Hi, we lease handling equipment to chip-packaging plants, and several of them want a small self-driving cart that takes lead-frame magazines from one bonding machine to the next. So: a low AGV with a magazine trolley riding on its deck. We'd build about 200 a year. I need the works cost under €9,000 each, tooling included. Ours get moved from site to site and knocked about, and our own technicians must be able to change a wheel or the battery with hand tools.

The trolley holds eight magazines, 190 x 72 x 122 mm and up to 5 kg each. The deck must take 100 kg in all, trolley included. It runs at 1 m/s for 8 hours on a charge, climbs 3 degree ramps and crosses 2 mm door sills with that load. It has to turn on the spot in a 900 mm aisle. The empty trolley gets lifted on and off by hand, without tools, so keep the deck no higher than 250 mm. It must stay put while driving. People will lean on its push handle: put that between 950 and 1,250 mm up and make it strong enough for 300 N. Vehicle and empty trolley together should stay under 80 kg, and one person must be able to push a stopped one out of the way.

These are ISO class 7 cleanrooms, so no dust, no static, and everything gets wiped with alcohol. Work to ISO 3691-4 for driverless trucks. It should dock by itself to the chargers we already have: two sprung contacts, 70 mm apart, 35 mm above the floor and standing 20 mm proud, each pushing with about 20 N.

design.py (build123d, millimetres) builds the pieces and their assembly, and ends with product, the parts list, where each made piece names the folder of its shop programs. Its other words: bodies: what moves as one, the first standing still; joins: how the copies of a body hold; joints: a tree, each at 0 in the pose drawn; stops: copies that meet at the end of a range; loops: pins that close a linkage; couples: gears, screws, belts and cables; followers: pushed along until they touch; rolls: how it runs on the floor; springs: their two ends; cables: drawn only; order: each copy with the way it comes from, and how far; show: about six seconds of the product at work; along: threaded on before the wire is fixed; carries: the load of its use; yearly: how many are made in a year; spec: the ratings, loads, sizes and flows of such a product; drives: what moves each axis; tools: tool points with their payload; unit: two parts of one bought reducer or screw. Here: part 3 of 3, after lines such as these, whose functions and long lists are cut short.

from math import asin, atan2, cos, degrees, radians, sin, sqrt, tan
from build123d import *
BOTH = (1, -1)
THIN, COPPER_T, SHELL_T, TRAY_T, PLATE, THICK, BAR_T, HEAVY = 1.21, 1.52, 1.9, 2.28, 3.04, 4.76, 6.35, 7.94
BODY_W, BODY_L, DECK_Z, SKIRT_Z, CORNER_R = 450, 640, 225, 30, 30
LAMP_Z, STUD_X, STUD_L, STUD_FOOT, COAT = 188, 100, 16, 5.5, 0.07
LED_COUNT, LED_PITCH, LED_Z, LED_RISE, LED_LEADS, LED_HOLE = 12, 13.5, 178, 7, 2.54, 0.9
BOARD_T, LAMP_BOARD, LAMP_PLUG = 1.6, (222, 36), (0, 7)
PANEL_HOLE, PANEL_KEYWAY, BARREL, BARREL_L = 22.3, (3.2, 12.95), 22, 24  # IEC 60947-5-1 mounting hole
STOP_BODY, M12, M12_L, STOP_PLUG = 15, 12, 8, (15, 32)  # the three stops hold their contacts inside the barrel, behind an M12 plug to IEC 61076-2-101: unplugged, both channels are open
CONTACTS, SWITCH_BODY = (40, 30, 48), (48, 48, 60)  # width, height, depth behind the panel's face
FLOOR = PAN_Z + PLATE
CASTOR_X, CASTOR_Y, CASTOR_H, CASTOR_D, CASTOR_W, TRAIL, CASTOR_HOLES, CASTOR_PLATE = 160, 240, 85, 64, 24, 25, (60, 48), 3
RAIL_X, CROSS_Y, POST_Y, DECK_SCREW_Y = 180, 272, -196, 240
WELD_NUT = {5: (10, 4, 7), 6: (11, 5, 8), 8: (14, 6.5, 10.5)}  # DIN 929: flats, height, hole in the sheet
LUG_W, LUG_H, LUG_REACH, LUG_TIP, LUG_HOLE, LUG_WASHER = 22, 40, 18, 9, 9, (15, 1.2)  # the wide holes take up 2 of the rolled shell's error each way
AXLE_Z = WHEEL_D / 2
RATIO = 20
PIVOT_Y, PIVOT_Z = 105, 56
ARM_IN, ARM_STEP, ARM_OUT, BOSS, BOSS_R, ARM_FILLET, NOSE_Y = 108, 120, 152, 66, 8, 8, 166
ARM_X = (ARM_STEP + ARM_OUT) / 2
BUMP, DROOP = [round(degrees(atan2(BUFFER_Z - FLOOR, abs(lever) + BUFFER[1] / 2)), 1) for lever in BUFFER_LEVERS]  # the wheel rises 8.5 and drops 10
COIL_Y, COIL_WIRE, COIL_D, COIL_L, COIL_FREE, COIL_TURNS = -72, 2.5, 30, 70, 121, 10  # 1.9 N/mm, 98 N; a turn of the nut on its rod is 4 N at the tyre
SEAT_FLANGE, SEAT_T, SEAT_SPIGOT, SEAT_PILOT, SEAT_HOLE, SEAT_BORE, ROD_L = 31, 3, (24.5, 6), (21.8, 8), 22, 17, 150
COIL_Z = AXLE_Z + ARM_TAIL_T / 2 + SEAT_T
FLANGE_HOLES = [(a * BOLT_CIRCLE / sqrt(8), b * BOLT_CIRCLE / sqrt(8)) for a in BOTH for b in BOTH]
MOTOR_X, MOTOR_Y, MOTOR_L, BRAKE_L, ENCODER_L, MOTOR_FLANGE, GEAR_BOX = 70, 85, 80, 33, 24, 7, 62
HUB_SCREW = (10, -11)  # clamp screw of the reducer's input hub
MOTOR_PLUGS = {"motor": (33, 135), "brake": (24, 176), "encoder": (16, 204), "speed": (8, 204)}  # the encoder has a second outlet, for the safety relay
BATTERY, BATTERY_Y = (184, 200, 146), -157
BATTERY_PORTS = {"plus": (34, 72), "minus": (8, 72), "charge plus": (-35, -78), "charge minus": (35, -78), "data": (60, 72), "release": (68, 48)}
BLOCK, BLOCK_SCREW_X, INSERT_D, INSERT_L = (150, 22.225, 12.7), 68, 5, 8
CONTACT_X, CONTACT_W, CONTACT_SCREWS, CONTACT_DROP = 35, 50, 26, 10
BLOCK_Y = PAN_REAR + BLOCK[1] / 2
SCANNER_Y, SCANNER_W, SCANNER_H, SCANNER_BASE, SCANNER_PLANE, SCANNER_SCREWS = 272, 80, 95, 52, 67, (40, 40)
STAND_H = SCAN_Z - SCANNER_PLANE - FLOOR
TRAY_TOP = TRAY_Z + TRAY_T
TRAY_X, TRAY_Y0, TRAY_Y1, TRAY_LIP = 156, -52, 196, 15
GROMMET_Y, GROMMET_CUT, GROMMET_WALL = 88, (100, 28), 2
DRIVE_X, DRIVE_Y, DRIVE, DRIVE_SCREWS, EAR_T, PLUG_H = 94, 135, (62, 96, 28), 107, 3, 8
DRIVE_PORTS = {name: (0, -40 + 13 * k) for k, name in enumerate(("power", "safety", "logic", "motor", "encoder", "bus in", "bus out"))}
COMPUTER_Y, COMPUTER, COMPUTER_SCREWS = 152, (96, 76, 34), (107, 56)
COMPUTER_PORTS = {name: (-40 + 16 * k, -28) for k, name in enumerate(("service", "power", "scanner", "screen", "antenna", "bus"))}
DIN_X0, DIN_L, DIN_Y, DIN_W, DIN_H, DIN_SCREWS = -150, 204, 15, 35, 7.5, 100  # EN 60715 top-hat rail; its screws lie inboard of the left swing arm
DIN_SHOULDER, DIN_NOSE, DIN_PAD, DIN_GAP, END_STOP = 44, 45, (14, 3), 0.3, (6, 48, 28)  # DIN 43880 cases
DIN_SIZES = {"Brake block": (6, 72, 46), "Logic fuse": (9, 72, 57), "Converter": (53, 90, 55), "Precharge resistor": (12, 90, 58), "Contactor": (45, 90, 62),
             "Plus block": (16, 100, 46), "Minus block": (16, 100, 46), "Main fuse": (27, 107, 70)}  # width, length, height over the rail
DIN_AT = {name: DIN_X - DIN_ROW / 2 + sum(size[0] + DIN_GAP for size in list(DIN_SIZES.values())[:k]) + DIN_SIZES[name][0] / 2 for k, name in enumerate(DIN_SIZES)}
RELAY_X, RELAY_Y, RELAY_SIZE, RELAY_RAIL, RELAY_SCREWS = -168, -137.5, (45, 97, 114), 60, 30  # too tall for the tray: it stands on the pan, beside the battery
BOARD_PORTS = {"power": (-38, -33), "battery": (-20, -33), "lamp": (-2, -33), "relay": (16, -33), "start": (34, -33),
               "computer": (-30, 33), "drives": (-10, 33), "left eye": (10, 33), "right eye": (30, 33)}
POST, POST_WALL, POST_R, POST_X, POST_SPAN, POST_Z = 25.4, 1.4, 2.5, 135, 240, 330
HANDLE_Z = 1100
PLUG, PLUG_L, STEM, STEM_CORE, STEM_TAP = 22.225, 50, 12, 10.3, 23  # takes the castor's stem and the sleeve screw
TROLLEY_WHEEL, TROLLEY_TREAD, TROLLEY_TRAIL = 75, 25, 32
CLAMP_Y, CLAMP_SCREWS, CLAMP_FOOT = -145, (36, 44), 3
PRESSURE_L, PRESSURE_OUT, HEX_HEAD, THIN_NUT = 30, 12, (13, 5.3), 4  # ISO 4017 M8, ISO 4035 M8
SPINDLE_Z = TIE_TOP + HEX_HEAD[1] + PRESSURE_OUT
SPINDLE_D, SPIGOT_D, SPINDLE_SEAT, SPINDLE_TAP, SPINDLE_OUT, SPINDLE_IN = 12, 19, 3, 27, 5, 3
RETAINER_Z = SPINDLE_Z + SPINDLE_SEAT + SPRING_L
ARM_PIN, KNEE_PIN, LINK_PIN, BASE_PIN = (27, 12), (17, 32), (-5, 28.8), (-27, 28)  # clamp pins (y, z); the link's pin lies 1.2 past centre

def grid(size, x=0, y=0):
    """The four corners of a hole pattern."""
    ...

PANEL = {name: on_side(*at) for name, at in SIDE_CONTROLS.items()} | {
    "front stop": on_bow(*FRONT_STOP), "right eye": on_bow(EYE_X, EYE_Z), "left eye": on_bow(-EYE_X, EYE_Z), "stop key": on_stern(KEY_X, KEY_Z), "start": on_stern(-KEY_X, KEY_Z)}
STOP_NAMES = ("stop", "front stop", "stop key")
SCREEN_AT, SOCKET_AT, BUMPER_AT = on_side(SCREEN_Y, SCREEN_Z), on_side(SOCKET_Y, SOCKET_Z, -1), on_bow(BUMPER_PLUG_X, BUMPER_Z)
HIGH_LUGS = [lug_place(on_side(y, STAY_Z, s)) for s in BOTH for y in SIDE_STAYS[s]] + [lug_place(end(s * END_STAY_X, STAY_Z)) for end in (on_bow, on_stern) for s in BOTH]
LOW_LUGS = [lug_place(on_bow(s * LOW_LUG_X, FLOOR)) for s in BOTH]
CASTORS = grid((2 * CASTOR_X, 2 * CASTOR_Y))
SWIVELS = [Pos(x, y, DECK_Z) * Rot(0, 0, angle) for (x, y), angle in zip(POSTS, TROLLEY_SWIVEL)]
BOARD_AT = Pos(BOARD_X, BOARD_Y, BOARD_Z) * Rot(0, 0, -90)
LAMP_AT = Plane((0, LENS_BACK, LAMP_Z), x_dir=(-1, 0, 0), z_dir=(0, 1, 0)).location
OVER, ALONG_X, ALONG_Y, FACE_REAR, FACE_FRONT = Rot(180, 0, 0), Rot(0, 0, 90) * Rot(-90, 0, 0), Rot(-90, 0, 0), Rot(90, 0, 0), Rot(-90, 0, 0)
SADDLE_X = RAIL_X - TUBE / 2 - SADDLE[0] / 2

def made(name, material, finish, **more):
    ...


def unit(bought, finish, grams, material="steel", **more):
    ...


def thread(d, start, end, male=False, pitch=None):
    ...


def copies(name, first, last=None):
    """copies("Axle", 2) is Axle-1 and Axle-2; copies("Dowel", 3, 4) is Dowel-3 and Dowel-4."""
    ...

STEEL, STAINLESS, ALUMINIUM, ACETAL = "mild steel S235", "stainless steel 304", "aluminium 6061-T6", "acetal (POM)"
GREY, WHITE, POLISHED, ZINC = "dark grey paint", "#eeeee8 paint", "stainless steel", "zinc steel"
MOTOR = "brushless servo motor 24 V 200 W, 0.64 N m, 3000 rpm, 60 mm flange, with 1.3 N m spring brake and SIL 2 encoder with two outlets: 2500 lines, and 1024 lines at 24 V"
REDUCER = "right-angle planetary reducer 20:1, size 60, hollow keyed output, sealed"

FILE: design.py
CASTOR, TROLLEY_CASTOR, BRAKE_CASTOR = "plate swivel castor 64 mm, 80 kg", "stem swivel castor 75 mm, M12, 50 kg", "stem swivel castor 75 mm, M12, 50 kg, with total-lock brake"
CLAMP, STOP, SWITCH = "horizontal hold-down toggle clamp, 2 kN, with spindle retainer", "one-piece emergency stop button 22 mm, twist release, 2 NC, positive opening, with M12 plug", "rotary handle 22 mm for a load-break switch"
BARREL_THREAD = [thread(BARREL, (0, 0, 0), (0, 0, -12), male=True)]
STOP_THREADS = BARREL_THREAD + [thread(M12, (0, 0, -STOP_BODY), (0, 0, -BARREL_L), male=True, pitch=1)]

STEM_THREAD = [thread(STEM, (0, 0, POST_Z - DECK_Z), (0, 0, POST_Z - DECK_Z + 20), male=True)]

# Tyres and mats are of static-dissipative grades; castor stems go in with thread lock
PIECES = {
    **made("Base pan", STEEL, GREY), **made("Castor bridge", STEEL, GREY), **made("Bulkhead", STEEL, GREY), **made("Battery stop", STEEL, GREY),
    **made("Tray stay", STEEL, GREY), **made("Corner post", STEEL, GREY), **made("Middle post", STEEL, GREY), **made("Deck rail", STEEL, GREY),
    **made("Cross rail", STEEL, GREY), **made("Shell stay", STEEL, GREY), **made("Right swing arm", ALUMINIUM, "aluminium"), **made("Left swing arm", ALUMINIUM, "aluminium"),
    **made("Pivot bracket", ALUMINIUM, "aluminium"), **made("Suspension spring", "spring steel", "blackened steel"), **made("Spring seat", ACETAL, "black plastic"),
    **made("Spring cap", "free-cutting steel 11SMnPb30", ZINC),
    **made("Pivot bush", "phosphor bronze", "bronze"), **made("Pivot pin", "alloy steel 42CrMo4", "blackened steel"), **made("Axle", "alloy steel 42CrMo4", "blackened steel"),
    **made("Wheel spacer", "free-cutting steel 11SMnPb30", "blackened steel"), **made("Wheel hub", ALUMINIUM, "aluminium"), **made("Tyre", "TPU", "#6e2a22 plastic"),
    **made("Hub cap", STEEL, ZINC), **made("Spring", "spring steel", "blackened steel"), **made("Clamp spindle", "free-cutting steel 11SMnPb30", ZINC),
    **made("Buffer", "rubber NBR", "black rubber"), **made("Battery strap", STEEL, ZINC),
    **made("Battery pad", "foam", "black rubber"), **made("Charging block", ACETAL, "black plastic"), **made("Charging contact", "copper", "copper"),
    **made("Scanner stand", "aluminium 5052-H32", "aluminium"), **made("Tray", "aluminium 5052-H32", "aluminium"),
    **made("Control board", "FR4", "green plastic"), **made("Lamp board", "FR4", "green plastic"),
    **made("Shell", "steel DC01", WHITE), **made("Shell lug", STEEL, WHITE), **made("Lamp lens", "PETG", "#1a12b8 plastic"), **made("Deck", STAINLESS, POLISHED),
    **made("Tie bar", STAINLESS, POLISHED), **made("Short post", STAINLESS, POLISHED), **made("Handle post", STAINLESS, POLISHED), **made("Post cap", STAINLESS, POLISHED),
    **made("Post plug", STAINLESS, POLISHED), **made("Side rail", STAINLESS, POLISHED), **made("End rail", STAINLESS, POLISHED), **made("Shelf", STAINLESS, POLISHED),
    **made("Divider", STAINLESS, POLISHED), **made("Corner sleeve", STAINLESS, POLISHED), **made("Base side", STAINLESS, POLISHED), **made("Base end", STAINLESS, POLISHED),
    **made("Chain tab", STAINLESS, POLISHED), **made("Mat", "rubber NBR", "#1f7562 rubber"), **made("Bumper disc", ACETAL, "#1c10b0 plastic"),
    "Deck screw with thread lock": {"bought": "ISO10642 M6x16", "finish": POLISHED}, "Bracket screw with thread lock": {"bought": "ISO7380 M8x16"}, "Reducer screw": {"bought": "ISO4762 M5x30"},
    "Motor screw": {"bought": "ISO4762 M5x16"}, "Block screw": {"bought": "ISO4762 M5x20"}, "Wheel screw with thread lock": {"bought": "ISO4762 M8x20"},
    "Spring rod with thread lock": {"bought": f"ISO4017 M8x{ROD_L}"}, "Spring nut": {"bought": "ISO7040 M8"}, "Pressure screw": {"bought": f"ISO4017 M8x{PRESSURE_L}", "finish": POLISHED},
    "Lock nut": {"bought": "ISO4035 M8"}, "Post screw with thread lock": {"bought": "ISO4762 M6x10", "finish": POLISHED},
    "Spindle clip": {"bought": "DIN6799 10"}, "Screw M6 with thread lock": {"bought": "ISO4762 M6x10"},
    "Screw M5 with thread lock": {"bought": "ISO7380 M5x10"}, "Screw M4": {"bought": "ISO7380 M4x8"}, "Screw M3": {"bought": "ISO7380 M3x6"},
    "Clamp screw with thread lock": {"bought": "ISO4762 M6x14"}, "Screen screw": {"bought": "ISO7380 M3x8"}, "Shell nut": {"bought": "CLINCH M3"},
    "Block insert": {"bought": "INSERT M4x8"}, "Set screw": {"bought": "ISO4026 M5x10"}, "Hub clamp screw": {"bought": "ISO4762 M3x10"},
    "Sleeve screw": {"bought": "ISO7380 M6x40"}, "Sleeve nut": {"bought": "ISO7040 M6"}, "Lamp nut": {"bought": "ISO10511 M4"},
    "Dowel": {"bought": "ISO2338 6x12"}, "E-clip": {"bought": "DIN6799 10"}, "Clinch nut": {"bought": "CLINCH M4"}, "Standoff": {"bought": "STANDOFF M3x10"},
    # each is half of one sealed 6004-2RS; balls and seals are left out
    "Bearing inner ring": {"bought": "BEARING 6004"}, "Bearing outer ring": {"bought": "BEARING 6004"},
    "Axle circlip": unit("circlip DIN 471 20 x 1.2", "blackened steel", 1.3, "spring steel", flexible=True),
    "Bore circlip": unit("circlip DIN 472 42 x 1.75", "blackened steel", 5.4, "spring steel", flexible=True),
    "Reducer key": unit("parallel key DIN 6885 A 5 x 5 x 20", "steel", 4), "Wheel key": unit("parallel key DIN 6885 A 6 x 6 x 20", "steel", 5),
    "Rivet nut": unit("knurled flush rivet nut M6", ZINC, 3, threads=[thread(6, (0, 0, 12), (0, 0, 0))]),
    "Post nut": unit("knurled flush rivet nut M6 A2", POLISHED, 3, STAINLESS, threads=[thread(6, (0, 0, 12), (0, 0, 0))]),
    "Rod nut": unit("weld nut DIN 929 M8", GREY, 5, STEEL, threads=[thread(8, (0, 0, -0.7), (0, 0, WELD_NUT[8][1]))]),
    "Weld nut": unit("weld nut DIN 929 M5", GREY, 2, STEEL, threads=[thread(5, (0, 0, -0.7), (0, 0, WELD_NUT[5][1]))]),
    "Deck nut": unit("weld nut DIN 929 M6 A2", POLISHED, 3, STAINLESS, threads=[thread(6, (0, 0, -0.7), (0, 0, WELD_NUT[6][1]))]),
    "Cable saddle": unit("self-adhesive locking wire saddle", "white plastic", 1.4, "PA6"),
    "Weld stud": unit("weld stud M4 x 16", "steel", 1.6, STEEL, threads=[thread(4, (0, 0, 1), (0, 0, STUD_L), male=True)]),
    "Panel nut": unit("panel nut M22 x 1", ZINC, 6, threads=[thread(BARREL, (0, 0, 0), (0, 0, 4))]),
    "Guide pin with thread lock": unit("shoulder screw ISO 7379 8 x 40, M6, A2", POLISHED, 23, STAINLESS, threads=[thread(6, (0, 0, 0), (0, 0, -11), male=True)]),
    "Shell screw with thread lock": unit("socket cap screw M5 x 12 with captive washer 15", ZINC, 5, threads=[thread(5, (0, 0, 0), (0, 0, LUG_WASHER[1] - 12), male=True)]),
    "Chain": unit("welded chain DIN 5685-A 2.5 x 14, three links, with a quick link 2.5 (inside 21 x 7, gap 3.5) at each end", POLISHED, 11, STAINLESS),
    "Reducer housing": unit(REDUCER, "#2c2f33 paint", 1050, "aluminium", threads=[thread(5, (x, y, ARM_IN), (x, y, ARM_IN - 11)) for x, y in FLANGE_HOLES]
                            + [thread(5, (x, MOTOR_Y, MOTOR_X + z), (x, MOTOR_Y - 12, MOTOR_X + z)) for x, z in FLANGE_HOLES]),
    "Reducer output": unit(REDUCER, "steel", 280), "Reducer input": unit(REDUCER, "steel", 130, threads=[thread(3, (-0.6, *HUB_SCREW), (-8, *HUB_SCREW))]),
    "Motor stator": unit(MOTOR, "black paint", 680, "aluminium"), "Motor rotor": unit(MOTOR, "steel", 320),
    "Motor brake": unit(MOTOR, "#44474c paint", 330), "Motor encoder": unit(MOTOR, "black plastic", 80, "PA6"),
    "Castor plate": unit(CASTOR, ZINC, 210), "Castor fork": unit(CASTOR, ZINC, 150), "Castor wheel": unit(CASTOR, "#3a3a3c plastic", 150, "TPU"),
    "Trolley castor stem": unit(TROLLEY_CASTOR, ZINC, 140, threads=STEM_THREAD), "Trolley castor fork": unit(TROLLEY_CASTOR, "#4a4d4c paint", 180),
    "Trolley castor wheel": unit(TROLLEY_CASTOR, "#222324 plastic", 140, "TPU"), "Brake castor stem": unit(BRAKE_CASTOR, ZINC, 140, threads=STEM_THREAD),
    "Brake castor fork": unit(BRAKE_CASTOR, ZINC, 220), "Brake castor wheel": unit(BRAKE_CASTOR, "#222324 plastic", 140, "TPU"),
    "Floor brush": unit("antistatic floor brush, carbon fibre", "black plastic", 8, "PA6"),
    "Battery": unit("LiFePO4 battery pack 25.6 V 30 Ah, with protection board, thermistor, precharge, fused, switched charge port and a fused 2 A outlet", "#274b8f plastic", 7000, "ABS"),
    "Laser scanner": unit("safety laser scanner, type 3, PL d, 270 degrees, 24 V 6 W, two protective fields chosen by a two-channel input", "#16181b plastic", 500, "PC",
                          threads=[thread(4, (x, y, 0), (x, y, 8)) for x, y in grid(SCANNER_SCREWS)]),
    "Servo drive": unit("servo drive 24 V, 12 A rated, 36 A peak, CAN, two-channel safe torque off, ramp stop input, separate 24 V logic supply", "#24262a paint", 260, "aluminium"),
    "Computer": unit("fanless navigation computer 24 V 15 W, with inertial sensor, CAN and wireless client", "#5d6269 paint", 480, "aluminium"),
    "Mounting rail": unit(f"top-hat rail 35 x 7.5 x {DIN_L}", ZINC, 68), "Relay rail": unit(f"top-hat rail 35 x 7.5 x {RELAY_RAIL}", ZINC, 20),
    "End stop": unit("end stop for a 35 mm rail", "#8b8e92 plastic", 8, "PA6"), "Grommet": unit("oval grommet 100 x 28", "black rubber", 6, "rubber"),
    "Brake block": unit("double-level terminal block 20 A", "#8b8e92 plastic", 15, "PA6"), "Precharge resistor": unit("resistor module 100 ohm 10 W for a 35 mm rail", "#8b8e92 plastic", 45, "PA6"),
    "Main fuse": unit("fuse holder 14 x 51 with 40 A fuse", "#d8d8d2 plastic", 110, "PA6"), "Logic fuse": unit("fuse terminal with 5 A fuse", "#8b8e92 plastic", 25, "PA6"),
    "Plus block": unit("distribution terminal block 76 A, red", "#b02a22 plastic", 50, "PA6"), "Minus block": unit("distribution terminal block 76 A, blue", "#2a55a8 plastic", 50, "PA6"),
    "Contactor": unit("DC contactor 63 A with mirror contact, coil 24 V 3 W with suppressor", "#d8d8d2 plastic", 290, "PA6"), "Converter": unit("isolated DC converter, 18 to 36 V in, 24 V 60 W out", "#8b8e92 plastic", 210, "PC"),
    "Safety relay": unit("configurable safety controller PL e, 24 V 4 W, with safe speed, direction and ramp monitoring of two encoders, 14 safe inputs, 6 safe outputs of 2 A, 4 signal outputs", "#e2c21c plastic", 300, "PC"),
    "LED": unit("blue LED T-1 3/4, 3 V 20 mA", "#c4c8ff plastic", 0.3, "epoxy"),
    "Stop button": unit(STOP, "#e2c21c plastic", 45, "PA6", threads=STOP_THREADS), "Stop button head": unit(STOP, "#c0201a plastic", 10, "PA6"),
    "Main switch": unit(SWITCH, "black plastic", 35, "PA6", threads=BARREL_THREAD), "Main switch knob": unit(SWITCH, "#c0201a plastic", 10, "PA6"),
    "Main switch body": unit("DC load-break switch 63 A 48 V, clips onto a 22 mm handle and off it only when open", "#55585c plastic", 130, "PA6"),
    "Reset button": unit("push button 22 mm, blue", "#2a55a8 plastic", 20, "PA6", threads=BARREL_THREAD),
    "Brake release button": unit("spring-return push button 22 mm, yellow, sunk in a guard collar", "#e2c21c plastic", 25, "PA6", threads=BARREL_THREAD),
    "Start button": unit("flush push button 22 mm, square, grey", "#55585c plastic", 20, "PA6", threads=BARREL_THREAD),
    "Stop key": unit("one-piece flush latching stop button 22 mm, square, red, 2 NC, positive opening, with M12 plug", "#c0283c plastic", 30, "PA6", threads=STOP_THREADS),
    "Stop plug": unit("M12 socket, 4 poles, A-coded, moulded on its lead", "black plastic", 15, "PA6", threads=[thread(M12, (0, 0, M12_L - BARREL_L), (0, 0, -BARREL_L), pitch=1)]),
    "Button contacts": unit("clip-on contact block, 1 NO, 24 V 3 A", "#55585c plastic", 20, "PA6"),
    "Release contacts": unit("clip-on contact block, 2 changeover and 1 NC, 24 V 3 A", "#55585c plastic", 30, "PA6"),
    "Antenna": unit("puck antenna 2.4 and 5 GHz", "black plastic", 40, "ABS", threads=BARREL_THREAD),
    "Obstacle sensor": unit("infrared obstacle sensor 24 V 0.5 W, 1 m", "black plastic", 30, "PC", threads=BARREL_THREAD),
    "Touch screen": unit("touch screen 4.3 inch, USB, 5 V 2 W", "#16181b plastic", 170, "ABS"), "Service socket": unit("panel USB socket", "#55585c plastic", 12, "PA6"),
    "Bumper strip": unit("safety edge 25 x 45 on a self-adhesive rail, 24 V, with M8 plug", "black rubber", 280, "rubber EPDM"),
    "Clamp base": unit(CLAMP, ZINC, 140), "Clamp arm": unit(CLAMP, ZINC, 225), "Clamp link": unit(CLAMP, ZINC, 15), "Clamp handle": unit(CLAMP, ZINC, 100),
    "Clamp grip": unit(CLAMP, "#9c1630 plastic", 40, "PVC"),
    "Magazine": unit("lead frame magazine 190 x 72 x 122", "#d6bc66 paint", 640, "aluminium", prop=True),
}

SIDES = [(1, "right", 1), (2, "left", -1)]
ARMS = {k: f"{side.capitalize()} swing arm-1" for k, side, _ in SIDES}
CORNERS = ["front right", "rear right", "front left", "rear left"]
UP, DOWN, AHEAD, BEHIND, RIGHT, LEFT = (0, 0, 1), (0, 0, -1), (0, 1, 0), (0, -1, 0), (1, 0, 0), (-1, 0, 0)


def share(name, k, each=1):
    """The copies of a piece that belong to the k-th module, castor or shelf."""
    return copies(name, each * (k - 1) + 1, each * k)


def joined(how, these, those):
    """One join for each copy of these, with its partner in those or with the one copy named."""
    return [[a, b, how] for a, b in zip(these, [those] * len(these) if isinstance(those, str) else those)]


def put(names, way=None, travel=30):
    return {"put": [names] if isinstance(names, str) else names} | ({"from": list(way), "travel": travel} if way else {})


# The trolley is a thing of its own. Its two braked castors hold it on the deck with 280 N when it is laden and clamped; with the brakes off,
# the chains and the pinned tie bar catch it within 25 of its place. So it and the tie bar count as frame
BODIES = {"frame": ["Base pan-1"], "clamp link": ["Clamp link-1"], "clamp handle": ["Clamp handle-1", "Clamp grip-1"], "clamp arm": ["Clamp arm-1"], "clamp spindle": ["Clamp spindle-1", "Spindle clip-1", "Pressure screw-1", "Lock nut-1"]}
JOINTS, STOPS = [], []
for k, side, s in SIDES:
    BODIES[f"{side} arm"] = [ARMS[k]] + [
        c for name, each in (("Pivot bush", 2), ("Buffer", 2), ("Spring seat", 1), ("Bearing outer ring", 2), ("Bore circlip", 1), ("Reducer housing", 1),
                             ("Reducer screw", 4), ("Motor stator", 1), ("Motor brake", 1), ("Motor encoder", 1), ("Motor screw", 4)) for c in share(name, k, each)]
    BODIES[f"{side} wheel"] = [f"{name}-{k}" for name in ("Axle", "Axle circlip", "Reducer key", "Wheel key", "Reducer output", "Wheel spacer", "Wheel hub", "Tyre", "Hub cap", "Wheel screw with thread lock")] + share("Bearing inner ring", k, 2)
    BODIES[f"{side} rotor"] = [f"Motor rotor-{k}", f"Reducer input-{k}", f"Hub clamp screw-{k}"]
    JOINTS += [
        {"name": f"{side} suspension", "type": "hinge", "on": "frame", "moves": f"{side} arm", "at": [s * ARM_X, PIVOT_Y, PIVOT_Z], "axis": LEFT, "range": [-DROOP, BUMP], "holds_by": "load"},
        {"name": f"{side} wheel", "type": "hinge", "on": f"{side} arm", "moves": f"{side} wheel", "at": [s * ARM_X, 0, AXLE_Z], "axis": LEFT},
        {"name": f"{side} rotor", "type": "hinge", "on": f"{side} arm", "moves": f"{side} rotor", "at": [s * MOTOR_X, MOTOR_Y, AXLE_Z], "axis": AHEAD}]
    STOPS += [{"joint": f"{side} suspension", "at": end, "between": [buffer, "Base pan-1"]} for end, buffer in zip((BUMP, -DROOP), share("Buffer", k, 2))]
for k, (corner, (x, y)) in enumerate(zip(CORNERS, CASTORS), 1):
    BODIES |= {f"{corner} fork": [f"Castor fork-{k}"], f"{corner} castor wheel": [f"Castor wheel-{k}"]}
    JOINTS += [{"name": f"{corner} swivel", "type": "hinge", "on": "frame", "moves": f"{corner} fork", "at": [x, y, CASTOR_H - 11], "axis": UP},
               {"name": f"{corner} castor", "type": "hinge", "on": f"{corner} fork", "moves": f"{corner} castor wheel", "at": [x, y - TRAIL, CASTOR_D / 2], "axis": LEFT}]
for k, (corner, swivel) in enumerate(zip(CORNERS, SWIVELS)):
    kind, axle = ("Trolley", "Brake")[k % 2], swivel * Pos(0, -TROLLEY_TRAIL, TROLLEY_WHEEL / 2)
    BODIES |= {f"trolley {corner} {part}": [f"{kind} castor {part}-{k // 2 + 1}"] for part in ("fork", "wheel")}
    locks = [{"holds_by": [f"Brake castor {part}-{k // 2 + 1}", f"Brake castor fork-{k // 2 + 1}"]} if kind == "Brake" else {} for part in ("stem", "wheel")]
    JOINTS += [{"name": f"trolley {corner} swivel", "type": "hinge", "on": "frame", "moves": f"trolley {corner} fork", "at": (swivel * Pos(0, 0, POST_Z - DECK_Z - 17)).position, "axis": UP} | locks[0],
               {"name": f"trolley {corner} castor", "type": "hinge", "on": f"trolley {corner} fork", "moves": f"trolley {corner} wheel", "at": axle.position, "axis": axle.x_axis.direction} | locks[1]]
CLAMP_PINS = {name: [0, CLAMP_Y + y, DECK_Z + z] for name, (y, z) in {"arm": ARM_PIN, "knee": KNEE_PIN, "link": LINK_PIN, "base": BASE_PIN}.items()}
CLAMP_LIFT = 23  # until the grip meets the trolley's base frame; the spindle is then clear of the tie bar, which lifts to undo the upper quick links. Without a trolley it opens further
JOINTS += [{"name": "clamp", "type": "hinge", "on": "frame", "moves": "clamp link", "at": CLAMP_PINS["base"], "axis": RIGHT, "range": [0, CLAMP_LIFT], "holds_by": ["Pressure screw-1", "Tie bar-1"]},
           {"name": "clamp handle", "type": "hinge", "on": "clamp link", "moves": "clamp handle", "at": CLAMP_PINS["link"], "axis": RIGHT},
           {"name": "clamp arm", "type": "hinge", "on": "frame", "moves": "clamp arm", "at": CLAMP_PINS["arm"], "axis": RIGHT},
           {"name": "clamp spindle", "type": "slide", "on": "clamp arm", "moves": "clamp spindle", "at": [0, 0, RETAINER_Z], "axis": UP, "range": [-SPINDLE_OUT, SPINDLE_IN]}]
STOPS += [{"joint": "clamp", "at": 0, "between": ["Clamp link-1", "Clamp base-1"]}, {"joint": "clamp", "at": CLAMP_LIFT, "between": ["Clamp grip-1", "Base end-2"]},
          {"joint": "clamp spindle", "at": -SPINDLE_OUT, "between": ["Spindle clip-1", "Clamp arm-1"]}, {"joint": "clamp spindle", "at": SPINDLE_IN, "between": ["Clamp spindle-1", "Clamp arm-1"]}]

POST_COPIES = ["Short post-1", "Handle post-1", "Short post-2", "Handle post-2"]
DIN_COPIES, RELAY_COPIES = [f"{name}-1" for name in DIN_SIZES] + copies("End stop", 2), ["Safety relay-1"] + copies("End stop", 3, 4)
CONTACT_BLOCKS = {"reset": ("Button contacts-1", "Reset button-1"), "start": ("Button contacts-2", "Start button-1"),
                  "release": ("Release contacts-1", "Brake release button-1"), "switch": ("Main switch body-1", "Main switch-1")}
JOINS = [
    # chassis: MIG fillet welds, bulkhead and battery stop only on the side away from the battery; the nuts are projection-welded
    *joined("weld", copies("Castor bridge", 4) + copies("Middle post", 6) + copies("Rod nut", 2) + ["Bulkhead-1", "Battery stop-1"], "Base pan-1"),
    *joined("weld", ["Middle post-3", "Corner post-1", "Middle post-6", "Corner post-2"], copies("Castor bridge", 4)), *joined("weld", copies("Tray stay", 2), ["Middle post-3", "Middle post-6"]),
    *[j for k, _, _ in SIDES for j in joined("weld", [f"Corner post-{k}"] + share("Middle post", k, 3) + copies("Cross rail", 2) + share("Shell stay", k, 2), f"Deck rail-{k}")],
    *joined("crimp", copies("Rivet nut", 8), ["Deck rail-1"] * 3 + ["Deck rail-2"] * 3 + copies("Cross rail", 2)),
    *joined("weld", copies("Weld nut", 18), ["Base pan-1"] * 16 + ["Bulkhead-1"] * 2),
    *joined("weld", copies("Shell stay", 5, 8), ["Cross rail-1"] * 2 + ["Cross rail-2"] * 2),
    *joined("glue", copies("Cable saddle", 5), ["Corner post-1", "Middle post-1", "Middle post-2", "Middle post-4", "Middle post-5"]),
    # drive modules
    *[j for k, _, _ in SIDES for j in (
        joined("press", share("Pivot bush", k, 2), ARMS[k]) + joined("press", share("Bearing inner ring", k, 2), f"Axle-{k}")
        + joined("press", share("Dowel", k, 2), f"Pivot bracket-{k}") + joined("glue", share("Buffer", k, 2), ARMS[k])
        + [[f"Tyre-{k}", f"Wheel hub-{k}", "overmould"], [f"Reducer input-{k}", f"Motor rotor-{k}", "clamp"]])],
    # electrics; the block's inserts are set hot
    *joined("press", copies("Clinch nut", 10) + copies("Standoff", 4), "Tray-1"), *joined("snap", DIN_COPIES, "Mounting rail-1"),
    *joined("snap", RELAY_COPIES, "Relay rail-1"), *[[block, head, "snap"] for block, head in CONTACT_BLOCKS.values()],
    ["Grommet-1", "Tray-1", "snap"], *joined("glue", copies("Battery pad", 2), "Battery strap-1"), *joined("press", copies("Block insert", 4), "Charging block-1"),
    *joined("solder", copies("LED", LED_COUNT), "Lamp board-1"),
    # shell and deck: TIG-welded lugs and nuts, capacitor-discharge studs
    *joined("weld", copies("Shell lug", 10) + copies("Weld stud", 2), "Shell-1"), ["Bumper strip-1", "Shell-1", "glue"],
    *joined("press", copies("Shell nut", 6), "Shell-1"), *joined("weld", copies("Deck nut", 4), "Deck-1"),
    # tie bar and trolley: TIG welds
    *joined("weld", copies("Chain tab", 3, 4), "Tie bar-1"), *joined("crimp", copies("Post nut", 4), POST_COPIES),
    *joined("weld", copies("Post plug", 4), POST_COPIES), *joined("weld", copies("Post cap", 4), POST_COPIES[0::2] + POST_COPIES[1::2]),
    *[[f"Side rail-{k}", f"{post}-{side}", "weld"] for k, side in enumerate((1, 2, 1, 2, 2, 2), 1) for post in ("Short post", "Handle post")],
    *[[f"End rail-{k}", post, "weld"] for k in range(1, 10) for post in copies("Short post" if k % 2 and k < 9 else "Handle post", 2)],
    *[j for k in (1, 2) for j in (joined("weld", share("Side rail", k, 2), f"Shelf-{k}") + joined("weld", share("Divider", k, 3), f"Side rail-{2 * k - 1}")
                                  + joined("weld", share("Divider", k, 3), f"Side rail-{4 + k}") + joined("weld", share("Corner sleeve", k, 2) + [f"Chain tab-{k}"], f"Base side-{k}")
                                  + joined("weld", [f"Corner sleeve-{k}", f"Corner sleeve-{k + 2}"], f"Base end-{k}"))],
    *joined("glue", copies("Mat", 2), copies("Shelf", 2)), *joined("rests", copies("Magazine", 2), copies("Mat", 2)),
    *joined("linked", copies("Chain", 2) * 2, copies("Chain tab", 4)),
]


def module_steps(k, side, s):
    out, back, key_side = (s, 0, 0), (-s, 0, 0), (0, 0, -s)
    inner, outer = 2 * k - 1, 2 * k
    return [
        {"group": f"{side} axle", "steps": [
            put(f"Axle-{k}"), put([f"Bearing inner ring-{inner}", f"Bearing outer ring-{inner}"], back, 55),
            put([f"Bearing inner ring-{outer}", f"Bearing outer ring-{outer}"], out, 50), put(f"Axle circlip-{k}", back, 40)]},
        {"group": f"{side} wheel", "steps": [put(f"Wheel hub-{k}"), put(f"Tyre-{k}", out, 50)]},  # the tyre is moulded in place
        {"group": f"{side} bracket", "steps": [put(f"Pivot bracket-{k}"), put(share("Dowel", k, 2), DOWN)]},
        {"group": f"{side} module", "steps": [
            put(ARMS[k]), put(f"Pivot bush-{inner}", back), put(f"Pivot bush-{outer}", out), put(share("Buffer", k, 2), DOWN),
            put(f"@{side} axle", back, 80), put(f"Bore circlip-{k}", back, 45), put([f"Reducer key-{k}"], key_side, 45),
            put([f"Reducer housing-{k}", f"Reducer output-{k}", f"Reducer input-{k}"], back, 45), put(share("Reducer screw", k, 4), out, 60),
            put([f"Motor {part}-{k}" for part in ("stator", "rotor", "brake", "encoder")], AHEAD, 80), put(share("Motor screw", k, 4), AHEAD, 160),
            put(f"Hub clamp screw-{k}", key_side, 45),
            put(f"Wheel spacer-{k}", out, 40), put(f"Wheel key-{k}", key_side, 45), put(f"@{side} wheel", out, 50), put(f"Hub cap-{k}", out), put(f"Wheel screw with thread lock-{k}", out, 45),
            put(f"@{side} bracket", DOWN, 70), put(f"Pivot pin-{k}", out, 110), put(share("E-clip", k, 2), BEHIND, 12)]},
        {"put": [f"@{side} module"], "path": [[0, 0, 29], [-s * 34, 0, 0], [0, 0, 210]]},
        put(share("Bracket screw with thread lock", k, 4), DOWN),
        put(f"Spring rod with thread lock-{k}", DOWN, ROD_L + 10), *[put(f"{name}-{k}", UP, 110) for name in ("Spring seat", "Suspension spring", "Spring cap", "Spring nut")]]


def inward(name):
    """The way from a control in the shell toward the middle of the vehicle."""
    return -PANEL[name].z_axis.direction


ORDER = [
    put("Base pan-1"), put(copies("Weld nut", 14), DOWN), put(copies("Weld nut", 15, 16) + copies("Rod nut", 2), UP),
    {"group": "bulkhead", "steps": [put("Bulkhead-1"), put(copies("Weld nut", 17, 18), DOWN, 110)]}, put("@bulkhead", UP),
    put(copies("Castor bridge", 4) + ["Battery stop-1"], UP, 60), put(copies("Corner post", 2) + copies("Middle post", 6), UP, 120),
    put("Tray stay-1", LEFT), put("Tray stay-2", RIGHT), put(copies("Deck rail", 2), UP), put(copies("Cross rail", 2), UP),
    put(copies("Shell stay", 8), DOWN, 10), put(copies("Rivet nut", 8), UP),
    *[step for k in range(1, 5) for step in (put([f"Castor {part}-{k}" for part in ("plate", "fork", "wheel")], DOWN, 100), put(share("Screw M6 with thread lock", k, 4), DOWN, 100))],
    *[step for side in SIDES for step in module_steps(*side)],
    put("Floor brush-1", DOWN), put(copies("Screw M5 with thread lock", 13, 14), DOWN),
    {"group": "block", "steps": [put("Charging block-1"), put(copies("Block insert", 4), UP)]},
    put("@block", UP, 200), put(copies("Block screw", 2), UP, 200), put(copies("Charging contact", 2), UP, 200), put(copies("Screw M4", 15, 18), UP, 200),
    {"group": "scanner", "steps": [put("Scanner stand-1"), put("Laser scanner-1", UP), put(copies("Screw M4", 11, 14), DOWN, 70)]},
    {"put": ["@scanner"], "path": [[0, 0, 5], [0, 100, 0]]}, put(copies("Screw M5 with thread lock", 9, 12), UP, 30),
    {"put": ["Relay rail-1"], "path": [[0, 0, 25], [-80, 0, 0]]}, {"put": copies("Screw M5 with thread lock", 15, 16), "path": [[0, 0, 30], [-80, 0, 0]]},
    *[{"put": names, "path": [[0, 0, 20], [-120, 0, 0]]} for names in (RELAY_COPIES[:1], RELAY_COPIES[1:])],
    {"group": "tray", "steps": [
        put("Tray-1"), put(copies("Clinch nut", 10) + copies("Standoff", 4), DOWN), put("Grommet-1", UP),
        put(copies("Servo drive", 2) + ["Computer-1", "Mounting rail-1", "Control board-1"], UP), put(copies("Screw M4", 10) + copies("Screw M3", 4), UP, 60),
        *[put(name, UP, 50) for name in DIN_COPIES]]},
    put("@tray", UP, 110), put(copies("Screw M5 with thread lock", 4), UP, 110), put(copies("Cable saddle", 3), LEFT, 20), put(copies("Cable saddle", 4, 5), RIGHT, 20),
    put("Battery-1", UP, 210), {"group": "strap", "steps": [put("Battery strap-1"), put(copies("Battery pad", 2), DOWN, 170)]}, put("@strap", UP, 210), put(copies("Screw M5 with thread lock", 5, 8), UP, 210),
    {"group": "lamp", "steps": [put("Lamp board-1"), put(copies("LED", LED_COUNT), BEHIND)]},
    {"group": "shell", "steps": [
        put("Shell-1"), *[put(f"Shell lug-{k}", -lug.x_axis.direction) for k, lug in enumerate(HIGH_LUGS + LOW_LUGS, 1)], put(copies("Weld stud", 2), AHEAD),
        put(copies("Shell nut", 4), LEFT), put(copies("Shell nut", 5, 6), RIGHT),
        put("Lamp lens-1", AHEAD), put("@lamp", AHEAD), put(copies("Lamp nut", 2), AHEAD),
        put(["Stop button-1", "Stop button head-1"], RIGHT, 40), put(["Main switch-1", "Main switch knob-1"], RIGHT, 40),
        put(["Reset button-1", "Brake release button-1", "Antenna-1", "Touch screen-1"], RIGHT, 40), put(copies("Panel nut", 5), LEFT, 40), put(copies("Screen screw", 4), RIGHT),
        *[step for k, (name, heads) in enumerate((("front stop", ["Stop button-2", "Stop button head-2"]), ("right eye", "Obstacle sensor-1"), ("left eye", "Obstacle sensor-2"),
                                                  ("stop key", "Stop key-1"), ("start", "Start button-1")), 6) for step in (put(heads, -inward(name), 40), put(f"Panel nut-{k}", inward(name), 40))],
        put("Bumper strip-1", AHEAD, 40),
        put("Service socket-1", LEFT), put(copies("Screw M3", 5, 6), LEFT)]},
    put("@shell", UP, 200), put(copies("Shell screw with thread lock", 10), UP, 210),
    *[{"put": [copy], "path": [inward(name) * 50, [-35 * s, 0, 0], [0, 0, 80]]} for copy, name, s in (("Stop plug-3", "stop key", 1), ("Button contacts-2", "start", -1))],
    *[{"put": [copy], "path": [inward(name) * 50, [0, 0, 110]]} for copy, name in zip(copies("Stop plug", 2), STOP_NAMES)],
    *[{"put": [CONTACT_BLOCKS[name][0]], "path": [inward(name) * 50, [0, 0, 110]]} for name in ("reset", "release", "switch")],
    {"group": "deck", "steps": [put("Deck-1"), put(copies("Deck nut", 4), DOWN)]}, put("@deck", UP), put(copies("Deck screw with thread lock", 8), UP),
    {"group": "tie bar", "steps": [put("Tie bar-1"), put(copies("Chain tab", 3, 4), UP)]}, put("@tie bar", UP), put(copies("Guide pin with thread lock", 2), UP, 60),
    {"group": "pressure screw", "steps": [put("Pressure screw-1"), put("Lock nut-1", UP)]},
    {"group": "spindle", "steps": [put("Clamp spindle-1"), put("@pressure screw", DOWN), put("Spring-1", UP, 70)]},
    {"group": "clamp", "steps": [put([f"Clamp {part}-1" for part in ("base", "arm", "link", "handle", "grip")]), put("@spindle", DOWN, 70), put("Spindle clip-1", LEFT, 20)]},
    put("@clamp", UP, 50), put(copies("Clamp screw with thread lock", 4), UP, 50),
    {"group": "base frame", "steps": [
        put("Base side-1"), put("Corner sleeve-1", AHEAD), put("Corner sleeve-2", BEHIND), put(copies("Base end", 2), LEFT),
        put(copies("Corner sleeve", 3, 4), LEFT), put("Base side-2", UP, 50), put(copies("Chain tab", 2), DOWN)]},
    {"group": "trolley", "steps": [
        put("Short post-2"), put(["Side rail-2", "Side rail-4", "Side rail-5", "Side rail-6"], BEHIND), put("Handle post-2", BEHIND), put(copies("End rail", 9), RIGHT), put(copies("Shelf", 2), RIGHT, 300),
        put(["Short post-1", "Handle post-1"], RIGHT), put(["Side rail-1", "Side rail-3"], RIGHT), put(copies("Post plug", 4), DOWN), put(copies("Post cap", 4), UP),
        put(copies("Divider", 6), RIGHT, 300), {"put": copies("Mat", 2), "path": [[0, 0, 24], [0, -480, 0]]},
        put(copies("Bumper disc", 4), DOWN, 90), put("@base frame", DOWN, 60), put(copies("Set screw", 4), AHEAD, 20),
        put(copies("Sleeve screw", 2), RIGHT, 50), put(copies("Sleeve screw", 3, 4), LEFT, 50), put(copies("Sleeve nut", 2), LEFT), put(copies("Sleeve nut", 3, 4), RIGHT),
        *[put(share(name, k, 2), way) for name in ("Post nut", "Post screw with thread lock") for k, way in ((1, RIGHT), (2, LEFT))],
        *[put([f"{kind} castor {part}-{k}" for part in ("stem", "fork", "wheel")], DOWN) for kind in ("Trolley", "Brake") for k in (1, 2)]]},
    put("@trolley", UP, 60), {"put": copies("Chain", 2), "in_place": "opened"},  # the quick links go into the tabs before the clamp is shut
    put(copies("Magazine", 2), RIGHT, 300),
]


def cable(d, colour, level, start, end, *via, ends_on="frame"):
    """A cable that runs under the deck at the height level, over the (x, y) corners via; every corner is rounded to four diameters.
    start and end are terminals that face up, or lists of corners from a terminal outward. The last run is fast to the body ends_on."""
    start, end = [t if isinstance(t, list) else [t, (*t[:2], level)] for t in (start, end)]
    corners = [Vector(c) for c in (*start, *[(x, y, level) for x, y in via], *end[::-1])]
    ways = [(b - a).normalized() for a, b in zip(corners, corners[1:])]
    points = [(corners[0], ways[0])]
    for corner, before, after in zip(corners[1:], ways, ways[1:]):
        reach = 4 * d * tan(radians(before.get_angle(after)) / 2)
        points += [(p, way) for p, way in ((corner - before * reach, before), (corner + after * reach, after)) if (p - points[-1][0]).length > 0.5]
    points.append((corners[-1], ways[-1]))
    return {"d": d, "finish": f"{colour} rubber", "through": [[ends_on if k >= len(points) - 2 else "frame", *point] for k, point in enumerate(points)]}


def terminal(name, row, across=0, along=0):
    """A terminal of a device on the tray's rail; row is REAR or FRONT."""
    return DIN_AT[name] + across, DIN_Y + row * ((DIN_SIZES[name][1] - DIN_PAD[0]) / 2 - 1) + along, TRAY_TOP + DIN_H + DIN_SHOULDER


def on_relay(tier, k):
    """One of seven plug-in terminals in each of the two tiers at the safety relay's inboard end."""
    return RELAY_X + RELAY_SIZE[1] / 2 - 1 - (tier + 0.5) * DIN_PAD[0], RELAY_Y + 6 * (k - 3), FLOOR + DIN_H + RELAY_SIZE[2]


def on_battery(name):
    return BATTERY_PORTS[name][0], BATTERY_Y + BATTERY_PORTS[name][1], FLOOR + BATTERY[2] + 4


def on_drive(s, name, across=0):
    return s * DRIVE_X + across, DRIVE_Y + DRIVE_PORTS[name][1], TRAY_TOP + DRIVE[2] + PLUG_H


def on_computer(name):
    return COMPUTER_PORTS[name][0], COMPUTER_Y + COMPUTER_PORTS[name][1], TRAY_TOP + COMPUTER[2] + PLUG_H


def on_board(name):
    return tuple((BOARD_AT * Pos(*BOARD_PORTS[name], BOARD_T)).position)


def behind(place, run, depth=BARREL_L, across=0):
    """The plug at the back of something in the shell, and the corner that lies run further in."""
    return [(place * Pos(across, 0, -z)).position for z in (depth, depth + run)]


def to_motor(d, colour, level, start, side, name, *via):
    """Down through the grommet, which lies over the arm's pivot, to a plug on the motor."""
    x, y = MOTOR_PLUGS[name]
    x *= 1 if side == "right" else -1
    return cable(d, colour, level, start, [(x, y, AXLE_Z), (x, GROMMET_Y, AXLE_Z)], *via, (x, GROMMET_Y), ends_on=f"{side} arm")


def on_contacts(name, run, across=0):
    return behind(PANEL[name], run, BARREL_L - M12_L + STOP_PLUG[1] if name in STOP_NAMES else (SWITCH_BODY if name == "switch" else CONTACTS)[2], across)


REAR, FRONT = -1, 1
RED, BLUE, ORANGE, YELLOW, VIOLET, GREEN, PALE, DARK = "#b02a22", "#2a55a8", "#d9701c", "#d8bd22", "#6b3f9a", "#2a8f4a", "#8b8e92", "black"
SCANNER_PLUGS = [[(s * 12, y, FLOOR + STAND_H + 34) for y in (SCANNER_Y - SCANNER_W / 2 - PLUG_H, TRAY_Y1 + 8)] for s in BOTH]
BUMPER_LEAD = behind(BUMPER_AT, 58)  # it rises ahead of the right encoder, which swings with its arm
CONTACT_TOP = FLOOR + BLOCK[2] + COPPER_T  # each charge cable has a ring lug under a contact screw
INNER_X, OUTER_X = SADDLE_X - 3.5, SADDLE_X + 3.5  # two runs through the saddles, beside the battery, so that it lifts out

#   battery, 25.6 V, 40 A: pack > main fuse > main switch, which isolates it > plus block, back by the minus block; 6 mm2
#   drives, 25.6 V, 2 x 9 A rated and 2 x 27 A peak: plus block > contactor > both servo drives; 4 mm2 each. The resistor across the contactor keeps their capacitors charged, and passes 0.26 A at most
#   logic, 24 V, 2.5 A: plus block > 5 A fuse > converter > computer (0.7 A), control board (0.3 A), both drives' logic and encoders (0.2 A), safety relay with scanner, contactor coil and brakes (1.2 A)
#   brake release, 25.6 V, 0.6 A: the pack's fused outlet > release button, only while it is held in; it works with the main switch off, and the brakes close as the finger leaves it
#   3.3 V, 0.1 A: regulator on the control board;  5 V, 0.5 A: the computer's USB, for screen and service socket
#   charge, 29.2 V, 20 A: contacts > the pack's switched charge port; 4 mm2
# Drivers and inputs; the stops and all else in the shell have a plug, or contacts that unclip, so that the shell lifts off. With a stop unplugged the relay can't be reset
#   each motor: its servo drive's bridge, orange 4 x 1.5 mm2;  each encoder: its drive's encoder input, green, and from its second outlet the safety relay, yellow; both screened
#   each brake: a safe output of the relay > release button > brake block, black 2 x 0.5 mm2. No drive feeds a brake
#   safety relay, yellow: two encoder inputs, and 13 others: three stops, bumper strip and the scanner (two channels each), reset, the contactor's mirror contact, the release button
#     its six safe outputs: two torque-off channels to both drives, the contactor's coil, the brakes, and a pair that chooses the scanner's field; a signal output starts the drives' ramp
#   limits that it watches by the encoders: each wheel 1.05 m/s ahead and 0.15 m/s back, and 0.3 m/s between the two, so the rear corners swing out at 0.3 m/s at most
#     past a limit, or 0.1 m/s over a stop's ramp, torque goes off and the brakes close at once
#   scanner's field: 0.15 m ahead of the bumper at creep; over 0.15 m/s it is 1.2 m. With 100 kg a stop from 1 m/s takes 0.6 m, and 0.95 m down 3 degrees if the ramp fails
#   scanner trip: the drives ramp down at 1 m/s2; at standstill, or after 1.1 s, torque goes off and the brakes close. It drives on by itself once the field has been clear for 2 s
#   stop button or bumper: the same, and the contactor drops too; it needs reset, which a stuck contactor or a pressed release button bars
#   nothing looks behind: it backs only onto its charger, at the watched creep, with lamp and sounder
#   scanner data, screen, antenna, service socket: computer;  drives and computer: the control board's CAN bus, violet
#   obstacle sensors, start button, battery data, the safety relay's signal output: the control board's inputs;  lamp: its switched output
CABLES = [
    # power
    cable(5, RED, 198, on_battery("plus"), terminal("Main fuse", REAR)),
    cable(5, RED, 196, terminal("Main fuse", FRONT), on_contacts("switch", 22, 12), (60, 30)),
    cable(5, RED, 198, on_contacts("switch", 30, -12), terminal("Plus block", REAR), (100, -50)),
    cable(5, BLUE, 198, on_battery("minus"), terminal("Minus block", REAR)),
    cable(5, RED, 198, terminal("Plus block", FRONT, -3, 3), terminal("Contactor", REAR, 2)),
    cable(4, RED, 196, terminal("Contactor", FRONT, 12), on_drive(1, "power", -6)),
    cable(4, BLUE, 192, terminal("Minus block", FRONT, 3.5, 3), on_drive(1, "power", 6)),
    cable(4, RED, 200, terminal("Contactor", FRONT, -4), on_drive(-1, "power", 6)),
    cable(4, BLUE, 210, terminal("Minus block", FRONT, -3.5, 3), on_drive(-1, "power", -6)),
    cable(2, RED, 184, terminal("Contactor", REAR, -8), terminal("Precharge resistor", REAR)),
    cable(2, RED, 184, terminal("Precharge resistor", FRONT), terminal("Contactor", FRONT, -12)),
    *[cable(4, colour, 196, (s * CONTACT_X, BLOCK_Y + 4, CONTACT_TOP), on_battery(name)) for s, colour, name in ((-1, RED, "charge plus"), (1, BLUE, "charge minus"))],
    *[to_motor(d, colour, level, on_drive(s, name), side, name) for _, side, s in SIDES for d, colour, level, name in ((7, ORANGE, 189, "motor"), (5, GREEN, 181, "encoder"))],
    # logic supply
    cable(3, RED, 202, terminal("Plus block", FRONT, 4, -4), terminal("Logic fuse", REAR)),
    cable(2, RED, 191, terminal("Logic fuse", FRONT), terminal("Converter", REAR, -16)),
    cable(2, BLUE, 202, terminal("Minus block", FRONT, 0, -4), terminal("Converter", REAR, 16)),
    cable(4, PALE, 204, terminal("Converter", FRONT, 10), on_computer("power")),
    cable(3, PALE, 205, terminal("Converter", FRONT, 20), on_board("power")),
    cable(3, PALE, 193, terminal("Converter", FRONT, -20), on_relay(1, 5)),
    cable(3, PALE, 206, terminal("Converter", FRONT, 0), on_drive(1, "logic")),
    cable(3, PALE, 188, terminal("Converter", FRONT, -10), on_drive(-1, "logic"), (-105, 95)),
    # stop circuit
    cable(4, YELLOW, 192, terminal("Contactor", REAR, 14), on_relay(0, 5), (-100, -50)),
    cable(4, YELLOW, 209, on_drive(1, "safety"), on_relay(0, 4), (-100, -55)),
    cable(4, YELLOW, 210, on_drive(-1, "safety"), on_relay(1, 4)),
    *[to_motor(4, YELLOW, 200 + 5 * k, on_relay(k - 1, 6), side, "speed", (-95, -60)) for k, side, _ in SIDES],
    cable(3, PALE, 179, on_board("relay"), on_relay(0, 3), (-95, -40)),
    cable(4, YELLOW, 165, on_contacts("stop", 22), on_relay(0, 0), (80, -270), (-100, -265)),
    cable(4, YELLOW, 168, on_contacts("stop key", 22), on_relay(1, 0), (50, -275), (-100, -270)),
    cable(4, YELLOW, 187, on_contacts("front stop", 22), on_relay(1, 3), (-INNER_X, 200), (-INNER_X, -115)),
    cable(5, YELLOW, 215, SCANNER_PLUGS[1], on_relay(1, 2), SCANNER_PLUGS[1][1][:2], (-45, 150)),
    cable(3, YELLOW, 215, BUMPER_LEAD, on_relay(1, 1), (BUMPER_LEAD[1].X, BUMPER_LEAD[1].Y), (-5, 170)),
    cable(3, YELLOW, 198, on_contacts("reset", 22), on_relay(0, 1), (65, -10), (-100, -50)),
    # brakes
    cable(4, YELLOW, 183, on_contacts("release", 22, -12), on_relay(0, 2), (10, -35), (-100, -50)),
    cable(3, DARK, 192, on_contacts("release", 22), on_battery("release"), (125, 25)),
    cable(3, DARK, 205, on_contacts("release", 22, 12), terminal("Brake block", REAR), (15, 40)),
    to_motor(4, DARK, 192, terminal("Brake block", FRONT, 0, 3), "right", "brake"),
    to_motor(4, DARK, 196, terminal("Brake block", FRONT, 0, -3), "left", "brake"),
    # signals
    cable(3, PALE, 194, on_battery("data"), on_board("battery")),
    cable(3, PALE, 202, on_contacts("start", 20), on_board("start"), (-135, -60)),
    cable(3, PALE, 187, behind(LAMP_AT * Pos(*LAMP_PLUG) * OVER, 20, BOARD_T), on_board("lamp"), (22, -CROSS_Y), (110, -CROSS_Y), (INNER_X, -210), (INNER_X, -80)),
    cable(3, PALE, 189, behind(PANEL["right eye"], 58), on_board("right eye"), (66, 230), (INNER_X, 230), (INNER_X, 85)),
    cable(3, PALE, 192, behind(PANEL["left eye"], 58), on_board("left eye"), (-66, 230), (OUTER_X, 230), (OUTER_X, 85)),
    cable(4, VIOLET, 199, on_board("computer"), on_computer("bus")),
    cable(4, VIOLET, 177, on_board("drives"), on_drive(1, "bus in", 8)),
    cable(4, VIOLET, 177, on_drive(1, "bus out"), on_drive(-1, "bus in", 8)),
    cable(5, GREEN, 187, SCANNER_PLUGS[0], on_computer("scanner"), SCANNER_PLUGS[0][1][:2]),
    cable(4, DARK, 190, behind(SCREEN_AT, 45, 16 + PLUG_H), on_computer("screen")),
    cable(3, DARK, 178, behind(PANEL["antenna"], 50), on_computer("antenna")),
    cable(4, DARK, 191, behind(SOCKET_AT, BODY_W / 2 - 22 - OUTER_X, 22), on_computer("service"), (-OUTER_X, -117), (-OUTER_X, 135)),
]

product = {
    "name": "Cleanroom transport AGV with magazine trolley",
    "yearly": 200,
    "pieces": PIECES,
    "bodies": BODIES,
    "joins": JOINS,
    "joints": JOINTS,
    "stops": STOPS,
    "loops": [{"between": ["clamp handle", "clamp arm"], "at": CLAMP_PINS["knee"], "axis": RIGHT}],
    "couples": [{"follows": f"{side} rotor", "drive": f"{side} wheel", "ratio": s * RATIO, "between": [f"Reducer input-{k}", f"Reducer output-{k}"], "unit": True} for k, side, s in SIDES],
    "drives": [{"joint": f"{side} wheel", "by": [f"Motor stator-{k}", f"Motor rotor-{k}"], "rated": 11.5, "peak": 34, "speed": 764, "brake": True} for k, side, _ in SIDES],
    "springs": [{"copy": "Spring-1", "from": ["clamp spindle", [0, 0, SPINDLE_Z + SPINDLE_SEAT]], "to": ["clamp arm", [0, 0, RETAINER_Z]]},
                *[{"copy": f"Suspension spring-{k}", "from": [f"{side} arm", [s * ARM_X, COIL_Y, COIL_Z]], "to": ["frame", [s * ARM_X, COIL_Y, COIL_Z + COIL_L]]} for k, side, s in SIDES]],
    "followers": [{"joint": "clamp spindle", "between": ["Pressure screw-1", "Tie bar-1"], "toward": -1}],
    "rolls": {"along": AHEAD, "wheels": [[f"{side} wheel", f"Tyre-{k}"] for k, side, _ in SIDES] + [[f"{corner} castor", f"Castor wheel-{k}"] for k, corner in enumerate(CORNERS, 1)]},
    "tools": [{"on": "Deck-1", "at": [0, 0, DECK_Z], "payload_kg": 100}],
    "carries": [{"on": ["Deck-1"], "newtons": 1000}, {"on": copies("Mat", 2), "newtons": 400}],
    "cables": CABLES,
    "order": ORDER,
    "show": [{"move": {"clamp": CLAMP_LIFT}, "seconds": 0.6}, {"move": {"clamp": 0}, "seconds": 0.6}, {"light": True, "seconds": 0.3}, {"move": {"roll": 800}, "seconds": 2},
             {"move": {f"{corner} swivel": 180 for corner in CORNERS}, "seconds": 0.6}, {"move": {"roll": 500}, "seconds": 2}],
    "spec": {"size": [None, None, HANDLE_Z], "grams": 65000, "volts": 25.6, "watts": 90, "run_hours": 8,  # mass: an estimate, 50 kg of vehicle and 15 kg of trolley
             "loads": [{"on": "End rail-9", "newtons": 300, "way": AHEAD}, {"on": "Divider-2", "newtons": 100, "way": AHEAD}, {"on": "Bumper strip-1", "newtons": 400, "way": BEHIND},
                       {"on": "Stop button head-1", "newtons": 200, "way": LEFT}, {"on": "Stop button head-2", "newtons": 200, "way": BEHIND}]},
}
